Hand-over note: outer tie rod end for a light pickup

The customer sells replacement steering parts and wants an outer tie rod end: the sealed ball joint between the steering rack's tie rod and the knuckle arm. They expect 60,000 a year of this one pattern. Workshops buy on price, so keep it cheap. Where price and mass pull apart, price wins.

Fixed by the vehicle:
- Tie rod: male M16 x 1.5 with a jam nut. We need at least 28 mm of full thread for setting the toe.
- The end face that meets the jam nut has its centre 90 ± 1 mm from the ball centre and 9 mm further from the knuckle. The rod slopes 10 degrees from square to the stud, falling away from the knuckle.
- Knuckle arm: 25 mm thick, 1:8 taper hole, 19.1 mm at its wide face. M14 x 1.5 thread beyond it.
- The fitter holds the joint with a 24 mm spanner, so allow at least 15 mm of flat length.
- Room around the ball joint, not counting the rod connection or a soft seal: 50 mm across, and 20 mm behind the ball centre.

What it must do:
- Turn freely through 360 degrees and tilt at least 20 degrees every way.
- Carry 3 kN from the rod, square to the stud, and 1 kN along the stud, either way, with 1.5 against yield.
- Bend rather than snap after a kerb strike, and stay together if the bearing wears away.
- Show no more than 0.3 mm end play under ±1 kN, and turn at no more than 5 N m when new.
- Run for life without regreasing, in road salt, water and grit, from -30 to +80 °C.
- Go on with hand tools, with everything on the knuckle side supplied, and not shake loose.

Mass: the customer has 325 g down for the catalogue.

**Design reasoning**

**What the loads do to the joint**

The 3 kN rod force acts at the ball centre, square to the stud, and the knuckle holds the stud some 25 mm away. The stud is therefore a short cantilever. The 1 kN along the stud tries to pull the ball out of the front of the housing or push it out of the back. The rod thread starts 9 mm off the load line, so the shank bends as well.

The requirement to stay together decides the layout. If the ball goes in from the front, whatever closes the front is all that holds the wheel to the steering. I load it from the back, stud first, through a steel window smaller than the ball. The closure then sits at the back, where a pull that would part the knuckle from the housing does not load it.

**How big a ball**

I try 22, 27 and 32 mm, each with a window 2 mm smaller and a 15 mm neck.

- With 22 mm, a 20 degree tilt puts the window's outer edge 5.5 mm above the centre. The ball already reaches 4.6 mm there, which leaves 1 mm for both the seat's lip and the steel.
- With 32 mm and the same walls, the socket grows to about 48 mm. That fits, but the ball alone gains 54 g.
- With 27 mm and a 25 mm window, the neck meets the steel at 25 degrees, with 4 mm of height between ball and window edge.

I take 27 mm.

**The stud: tough, not hard**

The neck is 15 mm with 5 mm radii. The worst section lies 14.5 mm from the ball centre, where the stud is 15.15 mm thick: 3,000 N x 14.5 mm / 341 mm³ = 128 MPa. With a factor of 1.5 for the fillet that is about 190 MPa. 42CrMo4, quenched and tempered to 30 to 35 HRC, yields at some 850 MPa. Harder steel would carry more, but it would be likelier to snap at a kerb.

The blank is cold headed and the thread is rolled. The neck is an undercut that heading cannot form, so ball and neck are turned. Grinding follows heat treatment.

**Taking out play without a spring**

A steel spring behind the seat would hold the ball tight, but it adds a piece, and the seat must then slide in its bore. Instead the acetal seat is its own spring. A band behind the ball's equator is moulded 0.14 mm small on diameter and stands clear of the bore. The ball stretches it, and it pushes the ball forward into the seat's skirt, which the housing's floor backs.

At the equator the wall is 1.96 mm in a 2.00 mm gap, so it is not crushed. Between the band and the mouth, 3 kN gives 3,000 / (27 x 9.6) = 12 MPa on the projected area, which acetal can carry. Moulding suits the shape and the volume. Six slits let the straight skirt curl round the ball as it is pressed in, and six grooves feed grease to them.

**Closing the back in 20 mm**

A screwed plug needs two threads and a lock. A 2.5 mm S355 cap under a rolled rim needs neither, and the rim ends 16.7 mm behind the ball centre. Under 1 kN on a 12 mm ring, a disc resting freely at 33.5 mm sees about 125 MPa. The cap is embossed and blanked from strip.

**A housing that can be rolled shut**

Cast iron would be likely to crack when the rim is bent over, so the housing is drop forged in C45 and normalised. An aluminium forging would save about 0.19 kg. It costs more, and its thread could seize on a steel rod in salt, when the toe must still be adjustable years later.

The dies part along the shank, with the socket drafted both ways. The shank is 23.5 mm round. At its open end 3 kN gives 3,000 x 9 / 1,000 mm³ = 27 MPa in bending and 3,000 / 233 mm² = 13 MPa direct. If the rod holds the shank rigidly, 1 kN along the stud adds 1,000 x 89.5 / 1,000 = 90 MPa. The total of 130 MPa is less than half of C45's yield. Two coined pads, 23.8 mm across, take the spanner.

Towards the socket the shank flattens and drops to clear the boot. The socket and rim are turned in one chucking. The boot groove is milled, because the shank stands in the way of a lathe tool. The shank is then faced, drilled and tapped, and the housing gets a zinc flake coat.

**Sealing a joint that spins and tilts**

The chloroprene boot sits still in the housing groove, and the stud turns in three lips at the boot's neck. An open wire ring of one and a half turns grips each collar, so its ends overlap and leave no gap.

The boot is supplied with its neck high on the taper, and the knuckle pushes it 8 mm down against a collar on the stud. Without that push, the far side of the dome would have to span about 29 mm at 20 degrees with some 22 mm of wall. After it, the span is about 21 mm.

**Tightening a stud that wants to spin**

A castle nut and cotter pin need a cross hole and slots that line up. I buy a nylon-insert lock nut, M14 x 1.5. Its drag would spin the ball before the taper grips, so the stud's tip has a socket for a 7 mm hex key. A 12.1 mm relief below the thread lets the nut run about 3 mm past the knuckle's face.

**Order of assembly**

1. Grease the ball and the seat, and put the seat over the ball.
2. Press both into the housing from the back, thread first.
3. Lay in the cap, roll the rim over it and seal the seam with wax.
4. Settle the joint for an hour at 80 °C, then check torque, tilt and end play.
5. Grease and fit the boot, then the large ring and the small ring.
6. Run on the nut.

**Check against the brief**

- Rod thread: met, 33 mm of full thread.
- Shank end: met, 90 mm from the ball centre, 9 mm back, 10 degrees.
- Knuckle: met, 1:8 taper, 19.1 mm at the wide face, and M14 x 1.5 with about 3 mm of nut travel left to draw the 25 mm arm on.
- Spanner flats: met, 16.7 mm flat after rounding.
- Room: met, 43.2 mm over the trimmed seam and 16.7 mm behind the centre. The soft boot is 46 mm across as supplied and may bulge wider once it is pushed down.
- Motion: met, free spin and 25 degrees every way. The boot is taut at 25.
- Strength: to be tested. Stud, shank and cap have more than 1.5 in hand. The housing near the window is estimated at 120 MPa, and its wall behind the boot groove is only 2.9 mm.
- Kerb strike: to be tested.
- Staying together: met, a 27 mm ball behind a 25 mm window.
- End play: to be tested, estimated at 0.11 mm under ±1 kN.
- Turning torque: to be tested, estimated at 2.6 N m new. This is the touchiest point. A seat wall 0.03 mm off size moves it to 0.7 or 7 N m, so the mould must be tuned and every joint checked. It also falls to about 1.1 N m as the acetal relaxes.
- Life without regreasing: to be tested, for wear of the seat and fatigue of the stud and housing.
- Sealing, salt and temperature: to be tested. The stud is only oiled, so salt may rust its bare thread; if it does, the thread needs a coating. The rim's tight bend needs watching for cracks: if rolling trials show any, the bend must be eased before release.
- Fitting: met with spanners and a hex key, nut supplied. Resistance to shaking loose is to be tested.
- Mass: missed, 0.53 kg against 325 g. The housing weighs 0.29 kg and the stud 0.18 kg. Steel was chosen for price. An aluminium housing would still leave 0.53 - 0.19 = 0.34 kg, so the customer must agree to 530 g in the catalogue before release.
- Price: not costed. Quotes for 60,000 a year are still needed.

design.py (build123d, millimetres) builds the pieces and their assembly, and ends with product, the parts list, where each made piece names the folder of its shop programs. Its other words: bodies: what moves as one, the first standing still; joins: how the copies of a body hold; joints: a tree, each at 0 in the pose drawn; holds_by: the pair that keeps a setting, or hand, or load; flexible: thin and springy; stops: copies that meet at the end of a range; order: each copy with the way it comes from, and how far; show: about six seconds of the product at work; stands: false if it is held, hung or bolted down; mounted: what a wall, door or bench holds; set: formed after fitting; comes_out: pulls right out; slings: cloth or cord fast to two bodies; part_of: the larger machine; in_place: wound, tied or threaded where it sits; carries: the load of its use; yearly: how many are made in a year; spec: the ratings, loads, sizes and flows of such a product.

FILE: design.py
"""Outer steering tie rod end. The pieces are built about the ball's centre, the stud along +Z and the shank toward -Y."""
from math import atan2, cos, hypot, radians, sin, sqrt, tan

from build123d import *


PITCH, EDGE = 1.5, 0.5

# Ball stud
BALL_D, BALL_FLAT = 27, -12.5
NECK_D, NECK_R = 15, 5
COLLAR_D, COLLAR_END = 22, 19.2  # backs the boot's neck once the knuckle has pushed it down onto the land
TAPER_D, TAPER, TAPER_END = 16.55, 1 / 8, 45.5  # a 1:8 ball stud taper, 16.55 at its small end, for the knuckle's hole
TAPER_L = 20.5  # runs on under the boot
STUD_THREAD, THREAD_START, TIP, TIP_CHAMFER = 14, 49.5, 73.5, 1.3  # M14 x 1.5 - 6g, full right down to the relief
RELIEF_D, RELIEF_R = 12.1, 1.2  # under the nut's core, so the nut runs on to the taper's end
KEY_AF, KEY_SINK, KEY_TURN = 7.1, 8.4, 20  # takes a 7 mm ISO 2936 hex key
KEY_DEPTH = 6
TILT = 25  # the neck meets the window
LAND_D, LAND_END, LAND_START = TAPER_D + TAPER * TAPER_L, TAPER_END - TAPER_L, COLLAR_END + EDGE / 2
RELIEF_Z = TAPER_END + (TAPER_D - RELIEF_D) / 2
NECK_Z = sqrt((BALL_D / 2 + NECK_R) ** 2 - (NECK_D / 2 + NECK_R) ** 2)
COLLAR_START = NECK_Z + sqrt(NECK_R**2 - (NECK_R - (COLLAR_D - NECK_D) / 2) ** 2)

# Housing, outside
SOCKET_D, SEAM_Z, BACK, SHOULDER, BLEND_R = 43, -4, -15.5, 5, 3
DRAFT = 3.5
SEAM_W, SEAM_H = 3, 0.2  # what trimming leaves of the flash
SHANK_D, LENGTH, SHANK_ANGLE, SHANK_SET = 23.5, 89.5, 10, -9
SHANK = Plane((0, -LENGTH, SHANK_SET), x_dir=(-1, 0, 0), z_dir=(0, cos(radians(SHANK_ANGLE)), sin(radians(SHANK_ANGLE))))
KNEE = 45
SWAN_NECK = [  # along the shank, width, lean to one side (a left-hand part), front, widest line, back, flatness of the front
    (52, 23.7, 0.1, 11.3, -0.2, -11.8, 2.1),
    (59, 25, 0.7, 8.5, -1.2, -11.9, 2.6),
    (66, 28, 2, 3.5, -3.5, -12.4, 3),
    (73, 31, 2.5, -0.5, -6.5, -13.5, 3),
    (80, 32, 2.5, -3, -9.5, -15, 3)]
PAD_AF, PAD_AT, PAD_L, PAD_W, PAD_R, PAD_DRAFT = 23.8, 18, 19, 14.5, 1.5, 15  # as forged, for a 24 mm spanner
ROD_THREAD, ROD_SINK = 16, 19  # M16 x 1.5, takes the inner tie rod
ROD_DEPTH, ROD_DRILLED, DRILL_POINT = 35, 42, 140

# Housing, inside and under the boot
FRONT, GROOVE_D, GROOVE_W, LIP_D, LIP_LEAD, LIP_BREAK = 11, 35, 4.5, 37, 0.7, 0.3
CLEAR_D = 49  # the groove's cutter skims the neck
BORE_D, BORE_TAPER, FLOOR_Z, WINDOW_D = 31, 2.5, 7.5, 25  # the bore widens to the back: it leads the seat in and leaves its band free
STEP_D, STEP_H = 33.5, 1.5  # takes the seat's flange
RIM_T, RIM_LAP = 1.2, 1.5  # the rolled rim lies over the whole of the cap's shoulder
STOCK = 1.5  # on the forging's machined faces
RIM_D = STEP_D + 2 * RIM_LAP
FLOOR_R = (FLOOR_Z**2 + (BORE_D - WINDOW_D) ** 2 / 4) / (BORE_D - WINDOW_D)
STOP_Z = (WINDOW_D * cos(radians(TILT)) - NECK_D) / 2 / sin(radians(TILT))
MOUTH_D = WINDOW_D + 2 * (FRONT - STOP_Z)

# End cap and ball seat
CAP_D, CAP_T, EMBOSS_D, EMBOSS_H = RIM_D - 0.2, 2.5, 18, 1
SEAT_LIP, LIP_T, SEAT_MOUTH = 6.5, 0.9, 5  # beyond its mouth the skirt stands clear of the tilted neck
SEAT_PLAY, SEAT_DRAFT, FLANGE_PRESS, FLANGE_R = 0.08, 1, 0.08, 0.25  # the wall is free in the bore; only the flange is tight
BAND_AT, BAND_FREE, BAND_FITTED = -20, 0.07, 0.02  # the band's latitude, and how far it stands inside the ball as moulded and as drawn
CROWN_AT, CROWN_GAP, CROWN_T, CROWN_HOLE, CROWN_D, POCKET_R = -40, 0.12, 1.5, 10, 14, 0.5  # the crown is the ball's back stop
BEAD_W, BEAD_H = 0.8, 0.25  # on the flange as moulded; the cap crushes it into the furrow beside it
SLITS, SLIT_W, GREASE_R, GREASE_ARC = 6, 1.2, 0.5, 75
CAP_Z = BACK + CAP_T
STEP_Z, CROWN_Z = CAP_Z + STEP_H, CAP_Z - EMBOSS_H
BORE_BACK_D = BORE_D - 2 * STEP_Z * tan(radians(BORE_TAPER))

# Boot and its rings
BELLY = (23.5, 15, 5)  # radius and height at which the two cones meet, and its rounding
BOOT_SEAM_Z, BOOT_TOP = 14.5, 33.2
BOOT_NECK_Z = 27.5  # as sold the neck sits on the taper; the knuckle pushes it 8 down, which gives the dome the length to tilt
BIG_FLANGE_D, SMALL_FLANGE_D, FLANGE_T, CONE_START_D, CONE_END_D, CONE_END = 43.6, 27.2, 1.6, 42.6, 28, 29
BOOT_WALL, SQUEEZE, NECK_SQUEEZE, BITE = 1.5, 0.5, 0.7, 0.2
BIG_RING_D, BIG_WIRE, BIG_RING_Z, BIG_RING_TURN = 41.6, 1.2, 7.2, 67
SMALL_RING_D, SMALL_WIRE, SMALL_RING_Z, SMALL_RING_TURN = 25.2, 1, 29.5, -129
COILS, COIL_GAP = 1.5, 0.1
LUBE_Z, LUBE_R = (29.3, 31.3), 0.6  # grease grooves between the neck's three lips

# Lock nut, M14 x 1.5, low form
NUT_AF, NUT_CORNERS, NUT_H, HEX_H, NUT_Z = 21, 23.6, 12, 8, 63
NUT_SEATED = 50  # on the knuckle's face, with 3 mm of travel left to draw the taper in
NUT_TOP_D, NUT_TOP_R, NUT_MOUTH, NUT_LIP = 20.5, 2, 15.4, 0.6
NUT_END = TAPER_END + (TAPER_D - STUD_THREAD) / 2  # where it would meet the stud
INSERT_D = 17.5
INSERT_TIGHT = 0.04  # the stud really forms a full thread in the nylon


def outline(*corners):
    """Adds a half section to the sketch: corners (r, z), or (r, z, radius) where they are rounded."""
    section = Face(Wire.make_polygon([c[:2] for c in corners]))
    for r, z, *radius in corners:
        if radius:
            section = section.fillet_2d(radius[0], [section.vertices().sort_by_distance((r, z))[0]])
    add(section)


def socket_r(z):
    return SOCKET_D / 2 - abs(z - SEAM_Z) * tan(radians(DRAFT))


def ball_r(z, d=BALL_D):
    return sqrt(d**2 / 4 - z**2)


def floor_r(z):
    return BORE_D / 2 - FLOOR_R + sqrt(FLOOR_R**2 - z**2)


def off_ball(gap, latitude):
    return Vector(BALL_D / 2 + gap, 0).rotate(Axis.Z, latitude)


def seam(r):
    """Corners (r, height) of the trimmed flash on a body of that radius."""
    top = r + SEAM_H / 2
    return [(top - 1, -SEAM_W), (top - SEAM_H / 2, -SEAM_W / 2), (top, 0), (top - SEAM_H / 2, SEAM_W / 2), (top - 1, SEAM_W)]


def neck_section(width, lean, front, widest, back, flatness):
    """Round behind its widest line, flattened in front of it to clear the boot."""
    points = []
    for angle in map(radians, range(0, 360, 15)):
        high, n = (front - widest, flatness) if sin(angle) > 0 else (widest - back, 2)
        reach = (abs(cos(angle)) ** n + abs(sin(angle)) ** n) ** (-1 / n)
        points.append(Vector(width / 2 * reach * cos(angle) - lean, widest + high * reach * sin(angle)))
    return Face(Wire(Edge.make_spline(points, periodic=True, parameters=list(range(len(points) + 1)))))


def shank():
    """The straight end of the housing with its two spanner pads."""
    with BuildPart() as pad:
        with BuildSketch(Plane.XZ.offset(PAD_AF / 2)), Locations((0, PAD_AT)):
            RectangleRounded(PAD_W, PAD_L, 2 * PAD_R)
        extrude(amount=-PAD_AF / 4, taper=-PAD_DRAFT)
        fillet(pad.faces().sort_by(Axis.Y)[0].edges(), PAD_R)
    with BuildPart() as bar:
        with BuildSketch(Plane.XY.offset(KNEE)):
            Circle(SHANK_D / 2)
        extrude(amount=-KNEE - 4 * STOCK)
        with PolarLocations(0, 2):
            add(pad.part)
        fillet(bar.edges(Select.NEW), PAD_R)
    return SHANK * bar.part


def forging():
    """The housing before it is machined."""
    back, front = BACK - RIM_T - RIM_LAP - 1, FRONT + STOCK
    with BuildPart() as forged:
        with BuildSketch(Plane.XZ):  # the socket is a barrel, drafted both ways from the seam
            with BuildLine():
                Polyline((socket_r(front), front), (0, front), (0, back), (socket_r(back), back))
                Bezier((socket_r(back), back), (SOCKET_D / 2, SEAM_Z), (socket_r(front), front), weights=[1, 12, 1])
            make_face()
        revolve(axis=Axis.Z)
        with BuildSketch(SHANK.offset(KNEE)):
            Circle(SHANK_D / 2)
        for along, *sizes in SWAN_NECK:
            with BuildSketch(SHANK.offset(along)):
                add(neck_section(*sizes))
        loft()
        fillet(forged.edges().filter_by(GeomType.BSPLINE).filter_by(lambda e: e.bounding_box().min.Y > -SOCKET_D / 2 - 1), BLEND_R)
        add(shank())
        with BuildSketch(Plane.XZ), Locations((0, SEAM_Z)):  # the seam, round the socket
            outline((0, -SEAM_W), *seam(SOCKET_D / 2), (0, SEAM_W))
        revolve(axis=Axis.Z)
        straight = [(along, SHANK_D, 0, 0) for along in (-4 * STOCK, KNEE)]
        for rows in straight, [straight[1], *((*row[:3], row[4]) for row in SWAN_NECK)]:  # and along both sides of the shank
            for along, width, lean, widest in rows:
                with BuildSketch(SHANK.offset(along)), Locations((-lean, widest)):
                    outline(*seam(width / 2), *((-r, -h) for r, h in seam(width / 2)))
            loft()
    return forged.part


def make_housing(rolled=True):
    far, core, lip = 4 * STOCK + 1, (ROD_THREAD - PITCH) / 2, SHOULDER + GROOVE_W
    with BuildPart() as housing:
        add(forging())
        with BuildSketch(Plane.XZ):  # back face; front face, lip and groove for the boot
            outline((0, BACK), (socket_r(BACK) - EDGE, BACK), (socket_r(BACK) + EDGE, BACK + 2 * EDGE), (socket_r(BACK) + EDGE, BACK - far), (0, BACK - far))
            outline((0, FRONT), (LIP_D / 2 - LIP_LEAD, FRONT), (LIP_D / 2, FRONT - LIP_LEAD), (LIP_D / 2, lip + LIP_BREAK), (LIP_D / 2 - LIP_BREAK, lip),
                    (GROOVE_D / 2, lip), (GROOVE_D / 2, SHOULDER), (CLEAR_D / 2, SHOULDER), (CLEAR_D / 2, FRONT + far), (0, FRONT + far))
        revolve(axis=Axis.Z, mode=Mode.SUBTRACT)
        with BuildSketch(Plane.XZ):  # cap shoulder, flange step, bore, floor and flared window
            with BuildLine():
                Polyline((WINDOW_D / 2, FLOOR_Z), (WINDOW_D / 2, STOP_Z), (MOUTH_D / 2, FRONT), (0, FRONT), (0, BACK), (RIM_D / 2, BACK),
                         (RIM_D / 2, CAP_Z), (STEP_D / 2, CAP_Z), (STEP_D / 2, STEP_Z), (BORE_BACK_D / 2, STEP_Z), (BORE_D / 2, 0))
                RadiusArc((BORE_D / 2, 0), (WINDOW_D / 2, FLOOR_Z), -FLOOR_R)
            make_face()
        revolve(axis=Axis.Z, mode=Mode.SUBTRACT)
        with BuildSketch(Plane(SHANK.origin, SHANK.x_dir, -SHANK.y_dir)):  # end face, chamfers and rod thread
            outline((0, -far), (SHANK_D / 2 + EDGE, -far), (SHANK_D / 2 + EDGE, 2 * EDGE), (SHANK_D / 2 - EDGE, 0), (ROD_SINK / 2, 0),
                    (ROD_THREAD / 2, (ROD_SINK - ROD_THREAD) / 2), (ROD_THREAD / 2, ROD_DEPTH), (core, ROD_DEPTH), (core, ROD_DRILLED),
                    (0, ROD_DRILLED + core / tan(radians(DRILL_POINT / 2))))
        revolve(axis=Axis(SHANK.origin, SHANK.z_dir), mode=Mode.SUBTRACT)
        if rolled:
            with BuildSketch(Plane.XZ):  # the rim, rolled over the cap
                outline((RIM_D / 2 - RIM_LAP, BACK), (RIM_D / 2 + RIM_T, BACK), (RIM_D / 2 + RIM_T, BACK - RIM_T, RIM_T - 0.1), (RIM_D / 2 - RIM_LAP, BACK - RIM_T, EDGE))
            revolve(axis=Axis.Z)
    return housing.part


def make_ball_stud():
    ball_end = Vector(NECK_D / 2 + NECK_R, NECK_Z).normalized() * BALL_D / 2
    with BuildPart() as stud:
        with BuildSketch(Plane.XZ):
            with BuildLine():
                ThreePointArc((ball_r(BALL_FLAT), BALL_FLAT), (BALL_D / 2, 0), ball_end)
                ThreePointArc(ball_end, (NECK_D / 2, NECK_Z), (COLLAR_D / 2, COLLAR_START))
                Polyline((COLLAR_D / 2, COLLAR_START), (COLLAR_D / 2, COLLAR_END), (LAND_D / 2, LAND_START), (LAND_D / 2, LAND_END), (TAPER_D / 2, TAPER_END))
                FilletPolyline((TAPER_D / 2, TAPER_END), (RELIEF_D / 2, RELIEF_Z), (RELIEF_D / 2, THREAD_START), radius=RELIEF_R)
                Polyline((RELIEF_D / 2, THREAD_START), (STUD_THREAD / 2, THREAD_START), (STUD_THREAD / 2, TIP - TIP_CHAMFER), (STUD_THREAD / 2 - TIP_CHAMFER, TIP),
                         (KEY_SINK / 2, TIP), (KEY_AF / 2, TIP - EDGE), (0, TIP - EDGE), (0, BALL_FLAT), (ball_r(BALL_FLAT), BALL_FLAT))
            make_face()
        revolve(axis=Axis.Z)
        with BuildSketch(Plane.XY.offset(TIP)):
            RegularPolygon(KEY_AF / 2, 6, major_radius=False)
        extrude(amount=-KEY_DEPTH, mode=Mode.SUBTRACT)
    return stud.part


def grease_grooves():
    """From the crown's hole across the band to the skirt's slits."""
    with BuildPart() as groove:
        with BuildSketch(), Locations((BALL_D / 2, 0)):
            Circle(GREASE_R)
        revolve(axis=Axis.Y, revolution_arc=GREASE_ARC)
    return [Rot(Z=k * 360 / SLITS) * groove.part for k in range(SLITS)]


def make_ball_seat(moulded=False):
    """A cup that the cap clamps by its flange. The ball stretches the band behind its equator, which springs it into the skirt with about 500 N.
    As moulded the skirt is straight; the socket's floor curls it round the ball."""
    ball, wall, flange = BALL_D / 2, (BORE_D - SEAT_PLAY) / 2, (STEP_D + FLANGE_PRESS) / 2
    draft, middle = tan(radians(SEAT_DRAFT)), (BALL_D + BORE_D) / 4
    hole, root = (CROWN_HOLE / 2, -ball_r(CROWN_HOLE / 2, BALL_D + 2 * CROWN_GAP)), off_ball(CROWN_GAP, CROWN_AT)
    pocket = (ball, -ball_r(ball, BALL_D + 2 * CROWN_T))
    skirt = [(floor_r(SEAT_LIP / 2), SEAT_LIP / 2), (floor_r(SEAT_LIP), SEAT_LIP), (floor_r(SEAT_LIP) - LIP_T, SEAT_LIP), (ball_r(SEAT_MOUTH), SEAT_MOUTH)]
    slit, bead = SLIT_W, []
    if moulded:  # the slits are wider by what curling takes from them
        slit += radians(360 / SLITS) * (hypot(*skirt[1]) - skirt[1][0])
        skirt = [(hypot(r, z) + draft * z, middle * atan2(z, r)) for r, z in skirt]
        bead = [(flange - EDGE - k * BEAD_W / 2, CAP_Z + h) for k, h in ((4, 0), (3, BEAD_H), (1, -BEAD_H), (0, 0))]
    waist, heel, lip, mouth = skirt
    with BuildPart() as seat:
        with BuildSketch(Plane.XZ):
            with BuildLine():
                Polyline(hole, (CROWN_HOLE / 2, CROWN_Z), (CROWN_D / 2, CROWN_Z))
                RadiusArc((CROWN_D / 2, CROWN_Z), pocket, -ball - CROWN_T)
                Polyline(pocket, (ball + 0.15, CAP_Z), *bead, (flange, CAP_Z), (flange - draft * STEP_H, STEP_Z), (wall - draft * STEP_Z, STEP_Z), (wall, 0))
                ThreePointArc((wall, 0), waist, heel)
                Polyline(heel, lip, mouth)
                if moulded:
                    Line(mouth, (ball, 0))
                else:
                    RadiusArc(mouth, (ball, 0), ball)
                ThreePointArc((ball, 0), off_ball(-BAND_FREE if moulded else -BAND_FITTED, BAND_AT), root)
                RadiusArc(root, hole, ball + CROWN_GAP)
            make_face()
            fillet(vertices().sort_by_distance(pocket)[0], POCKET_R)
            fillet(vertices().filter_by_position(Axis.Y, STEP_Z - 0.01, STEP_Z + 0.01), FLANGE_R)
        revolve(axis=Axis.Z)
        add(grease_grooves(), mode=Mode.SUBTRACT)
        with BuildSketch(*[Plane.XZ.rotated((0, 0, 90 + k * 360 / SLITS)) for k in range(SLITS)]):
            outline((SLIT_W / 2, 0), (slit / 2, lip[1]), (-slit / 2, lip[1]), (-SLIT_W / 2, 0))
            Circle(SLIT_W / 2)
        extrude(amount=BORE_D, mode=Mode.SUBTRACT)
    return seat.part


def make_grease():
    """What fills the crown's hole and the grooves; the film on the ball and the rest of the dose, in the boot, are left out."""
    with BuildPart() as grease:
        add(grease_grooves())
        with BuildSketch(Plane.XY.offset(CROWN_Z)):
            Circle(CROWN_HOLE / 2)
        extrude(amount=-CROWN_Z)
        Sphere(BALL_D / 2 + CROWN_GAP, mode=Mode.SUBTRACT)
    return grease.part


def make_end_cap():
    top, foot = EMBOSS_D / 2, EMBOSS_D / 2 + EMBOSS_H
    with BuildPart() as cap:
        with BuildSketch(Plane.XZ):
            outline((0, CROWN_Z), (top, CROWN_Z, 1), (foot, CAP_Z, 1), (CAP_D / 2, CAP_Z),
                    (CAP_D / 2, BACK), (foot, BACK, 1), (top, BACK - EMBOSS_H, 1), (0, BACK - EMBOSS_H))
        revolve(axis=Axis.Z)
    return cap.part


def make_boot():
    big, small = (BIG_RING_D - BIG_WIRE) / 2 + BITE, (SMALL_RING_D - SMALL_WIRE) / 2 + BITE
    heel, bore, lip = GROOVE_D / 2 - SQUEEZE, LAND_D / 2 - NECK_SQUEEZE, SHOULDER + GROOVE_W
    belly_r, belly_z, round_r = BELLY
    root = BIG_RING_Z + COILS * (BIG_WIRE + COIL_GAP) + BIG_WIRE / 2
    with BuildPart() as boot:
        with BuildSketch(Plane.XZ):  # up the outside from the large collar, then down the inside
            outline((heel + 2 * EDGE, SHOULDER), (BIG_FLANGE_D / 2, SHOULDER, EDGE), (BIG_FLANGE_D / 2, SHOULDER + FLANGE_T, EDGE), (big, SHOULDER + FLANGE_T, EDGE),
                    (big, root, EDGE), (CONE_START_D / 2, root, EDGE), BELLY, (CONE_END_D / 2, CONE_END, EDGE), (small, CONE_END, EDGE),
                    (small, BOOT_TOP - FLANGE_T, EDGE), (SMALL_FLANGE_D / 2, BOOT_TOP - FLANGE_T, EDGE), (SMALL_FLANGE_D / 2, BOOT_TOP, EDGE),
                    (bore + 2 * EDGE, BOOT_TOP), (bore, BOOT_TOP - EDGE), (bore, BOOT_NECK_Z + EDGE), (bore + EDGE, BOOT_NECK_Z),
                    (CONE_END_D / 2 - 0.8, BOOT_NECK_Z, 2 * EDGE), (belly_r - BOOT_WALL - 0.2, belly_z, round_r - BOOT_WALL),
                    (LIP_D / 2, lip, 2 * EDGE), (heel, lip), (heel, SHOULDER + 2 * EDGE))
            with Locations(*[(bore, z) for z in LUBE_Z]):
                Circle(LUBE_R, mode=Mode.SUBTRACT)
        revolve(axis=Axis.Z)
        with Locations((0, 0, BOOT_SEAM_Z)):  # the mould's parting line
            Torus(boot.part.bounding_box().max.X - 0.05, SEAM_H)
    return boot.part


def ring(d, wire):
    """An open coil of spring wire whose ends overlap."""
    with BuildPart() as coil:
        with BuildLine():
            path = Helix(wire + COIL_GAP, COILS * (wire + COIL_GAP), d / 2, lefthand=True)
        with BuildSketch(Plane(path @ 0, z_dir=path % 0)):
            Circle(wire / 2)
        sweep(is_frenet=True)
    return coil.part


def make_large_ring():
    return ring(BIG_RING_D, BIG_WIRE)


def make_small_ring():
    return ring(SMALL_RING_D, SMALL_WIRE)


def make_lock_nut():
    bevel = (NUT_CORNERS - NUT_TOP_D) / 2 * tan(radians(30))
    with BuildPart() as nut:
        with BuildSketch():
            RegularPolygon(NUT_AF / 2, 6, major_radius=False)
        extrude(amount=NUT_H)
        with BuildSketch(Plane.XZ):  # bevelled corners, and the collar rolled over the insert
            outline((STUD_THREAD / 2, 0), (NUT_TOP_D / 2, 0), (NUT_CORNERS / 2, bevel), (NUT_CORNERS / 2, HEX_H - 1.5 * bevel), (NUT_TOP_D / 2 - 0.3, HEX_H),
                    (NUT_TOP_D / 2, HEX_H + EDGE, 1), (NUT_TOP_D / 2, NUT_H, NUT_TOP_R), (NUT_MOUTH / 2, NUT_H, 0.3), (NUT_MOUTH / 2, NUT_H - NUT_LIP),
                    (INSERT_D / 2, NUT_H - NUT_LIP), (INSERT_D / 2, HEX_H), (STUD_THREAD / 2, HEX_H))
        revolve(axis=Axis.Z, mode=Mode.INTERSECT)
    return nut.part


def make_nut_insert():
    with BuildPart() as insert:
        with BuildSketch(Plane.XY.offset(HEX_H)):
            Circle(INSERT_D / 2)
            Circle((STUD_THREAD - INSERT_TIGHT) / 2, mode=Mode.SUBTRACT)
        extrude(amount=NUT_H - NUT_LIP - HEX_H)
    return insert.part


HEIGHT = 23.1
LYING = Location((0, 0, HEIGHT), (0, 90, 0))

if __name__ == "__main__":
    assembly = Compound(children=[
        LYING * make_housing(),  # Housing-1
        LYING * make_ball_seat(),  # Ball seat-1
        LYING * make_grease(),  # Grease-1
        LYING * make_end_cap(),  # End cap-1
        LYING * Rot(Z=KEY_TURN) * make_ball_stud(),  # Ball stud-1
        LYING * make_boot(),  # Boot-1
        LYING * Location((0, 0, BIG_RING_Z), BIG_RING_TURN) * make_large_ring(),  # Large ring-1
        LYING * Location((0, 0, SMALL_RING_Z), SMALL_RING_TURN) * make_small_ring(),  # Small ring-1
        LYING * Pos(Z=NUT_Z) * make_lock_nut(),  # Lock nut-1
        LYING * Pos(Z=NUT_Z) * make_nut_insert(),  # Nut insert-1
    ])

CENTRE, OUT, IN = [0, 0, HEIGHT], [1, 0, 0], [-1, 0, 0]
NUT = "nylon-insert lock nut M14x1.5, low form, 21 across flats, class 05"
product = {
    "name": "Tie rod end",
    "yearly": 60000,
    "part_of": "steering linkage", "stands": False, "mounted": ["Housing-1"],  # on the inner rod; the knuckle holds the stud too

    "pieces": {
        "Housing": {"folder": "housing", "material": "steel C45", "finish": "shot-blasted grey steel", "set": True},
        "Ball stud": {"folder": "ball_stud", "material": "alloy steel 42CrMo4", "finish": "polished steel",
                      "threads": [{"male": True, "d": STUD_THREAD, "pitch": PITCH, "from": [0, 0, THREAD_START], "to": [0, 0, TIP]}]},
        "Ball seat": {"folder": "ball_seat", "material": "acetal (POM)", "finish": "white plastic", "set": True},
        "Grease": {"bought": "lithium grease NLGI 2", "material": "grease", "finish": "#c9a24a plastic"},
        "End cap": {"folder": "end_cap", "material": "structural steel S355", "finish": "zinc steel"},
        "Boot": {"folder": "boot", "material": "rubber CR", "finish": "black rubber"},
        "Large ring": {"folder": "large_ring", "material": "spring steel", "finish": "zinc steel", "flexible": True},
        "Small ring": {"folder": "small_ring", "material": "spring steel", "finish": "zinc steel", "flexible": True},
        "Lock nut": {"bought": NUT, "material": "steel", "finish": "zinc steel",
                     "threads": [{"male": False, "d": STUD_THREAD, "pitch": PITCH, "from": [0, 0, 0], "to": [0, 0, HEX_H]}]},
        "Nut insert": {"bought": NUT, "material": "PA6", "finish": "#4a6a9c plastic"},
    },
    # the small ring and the boot's neck tilt with the stud, but the stud spins inside them
    "bodies": {"housing": ["Housing-1"], "stud": ["Ball stud-1", "Small ring-1"], "nut": ["Lock nut-1", "Nut insert-1"]},
    "joins": [["Ball seat-1", "Housing-1", "press"], ["Boot-1", "Housing-1", "snap"],
              ["Housing-1", "End cap-1", "stake"],  # the rim is rolled over all round
              ["Large ring-1", "Boot-1", "clamp"], ["Small ring-1", "Boot-1", "clamp"]],  # they grip by their own spring, with no screw
    # the stud tilts within a cone, so tilt and lean don't reach their ends together
    "joints": [{"name": "swivel", "type": "ball", "on": "housing", "moves": "stud", "at": CENTRE, "axis": OUT, "range": [-TILT, TILT],
                "holds_by": ["Ball seat-1", "Ball stud-1"]},  # the seat's band is sprung on the ball
               {"name": "nut", "type": "screw", "on": "stud", "moves": "nut", "at": CENTRE, "axis": OUT, "pitch": PITCH, "comes_out": True,
                "range": [360 * (end - NUT_Z) / PITCH for end in (NUT_END, TIP)], "holds_by": ["Nut insert-1", "Ball stud-1"]}],
    "stops": [{"joint": f"swivel.{way}", "at": end, "between": ["Ball stud-1", "Housing-1"]} for way in ("tilt", "lean") for end in (-TILT, TILT)],
    "slings": [["Boot-1", "housing", "stud"]],
    "order": [{"put": ["Housing-1"]},
              {"group": "ball", "steps": [{"put": ["Ball stud-1"]}, {"put": ["Grease-1"], "from": IN, "travel": 15}, {"put": ["Ball seat-1"], "from": IN, "travel": 25}]},
              {"put": ["@ball"], "from": IN, "travel": 95},
              {"put": ["End cap-1"], "from": IN, "travel": 10},
              {"put": ["Boot-1"], "from": OUT, "travel": 72},
              {"put": ["Large ring-1"], "in_place": "opened"},
              {"put": ["Small ring-1"], "in_place": "opened"},
              {"put": ["Lock nut-1", "Nut insert-1"], "from": OUT, "travel": 15}],
    "show": [{"move": {"nut": 360 * (NUT_SEATED - NUT_Z) / PITCH}, "seconds": 1.5},
             {"move": {"swivel.tilt": 20, "swivel.turn": 35}, "seconds": 1},
             {"move": {"swivel.tilt": -20, "swivel.turn": -35}, "seconds": 1.5},
             {"move": {"swivel.tilt": 0, "swivel.lean": 20, "swivel.turn": 0}, "seconds": 1},
             {"move": {"swivel.lean": 0, "nut": 0}, "seconds": 1.5}],
    "carries": [{"on": ["Ball stud-1"], "newtons": 1000, "way": OUT}],
    "spec": {"grams": 325,
             "mates": [["Housing-1", "M16x1.5"], ["Ball stud-1", "M14x1.5"]],
             "loads": [{"on": "Ball stud-1", "newtons": newtons, "way": way, "at": CENTRE}
                       for newtons, way in ((3000, [0, 1, 0]), (3000, [0, -1, 0]), (1000, OUT), (1000, IN))]},
}
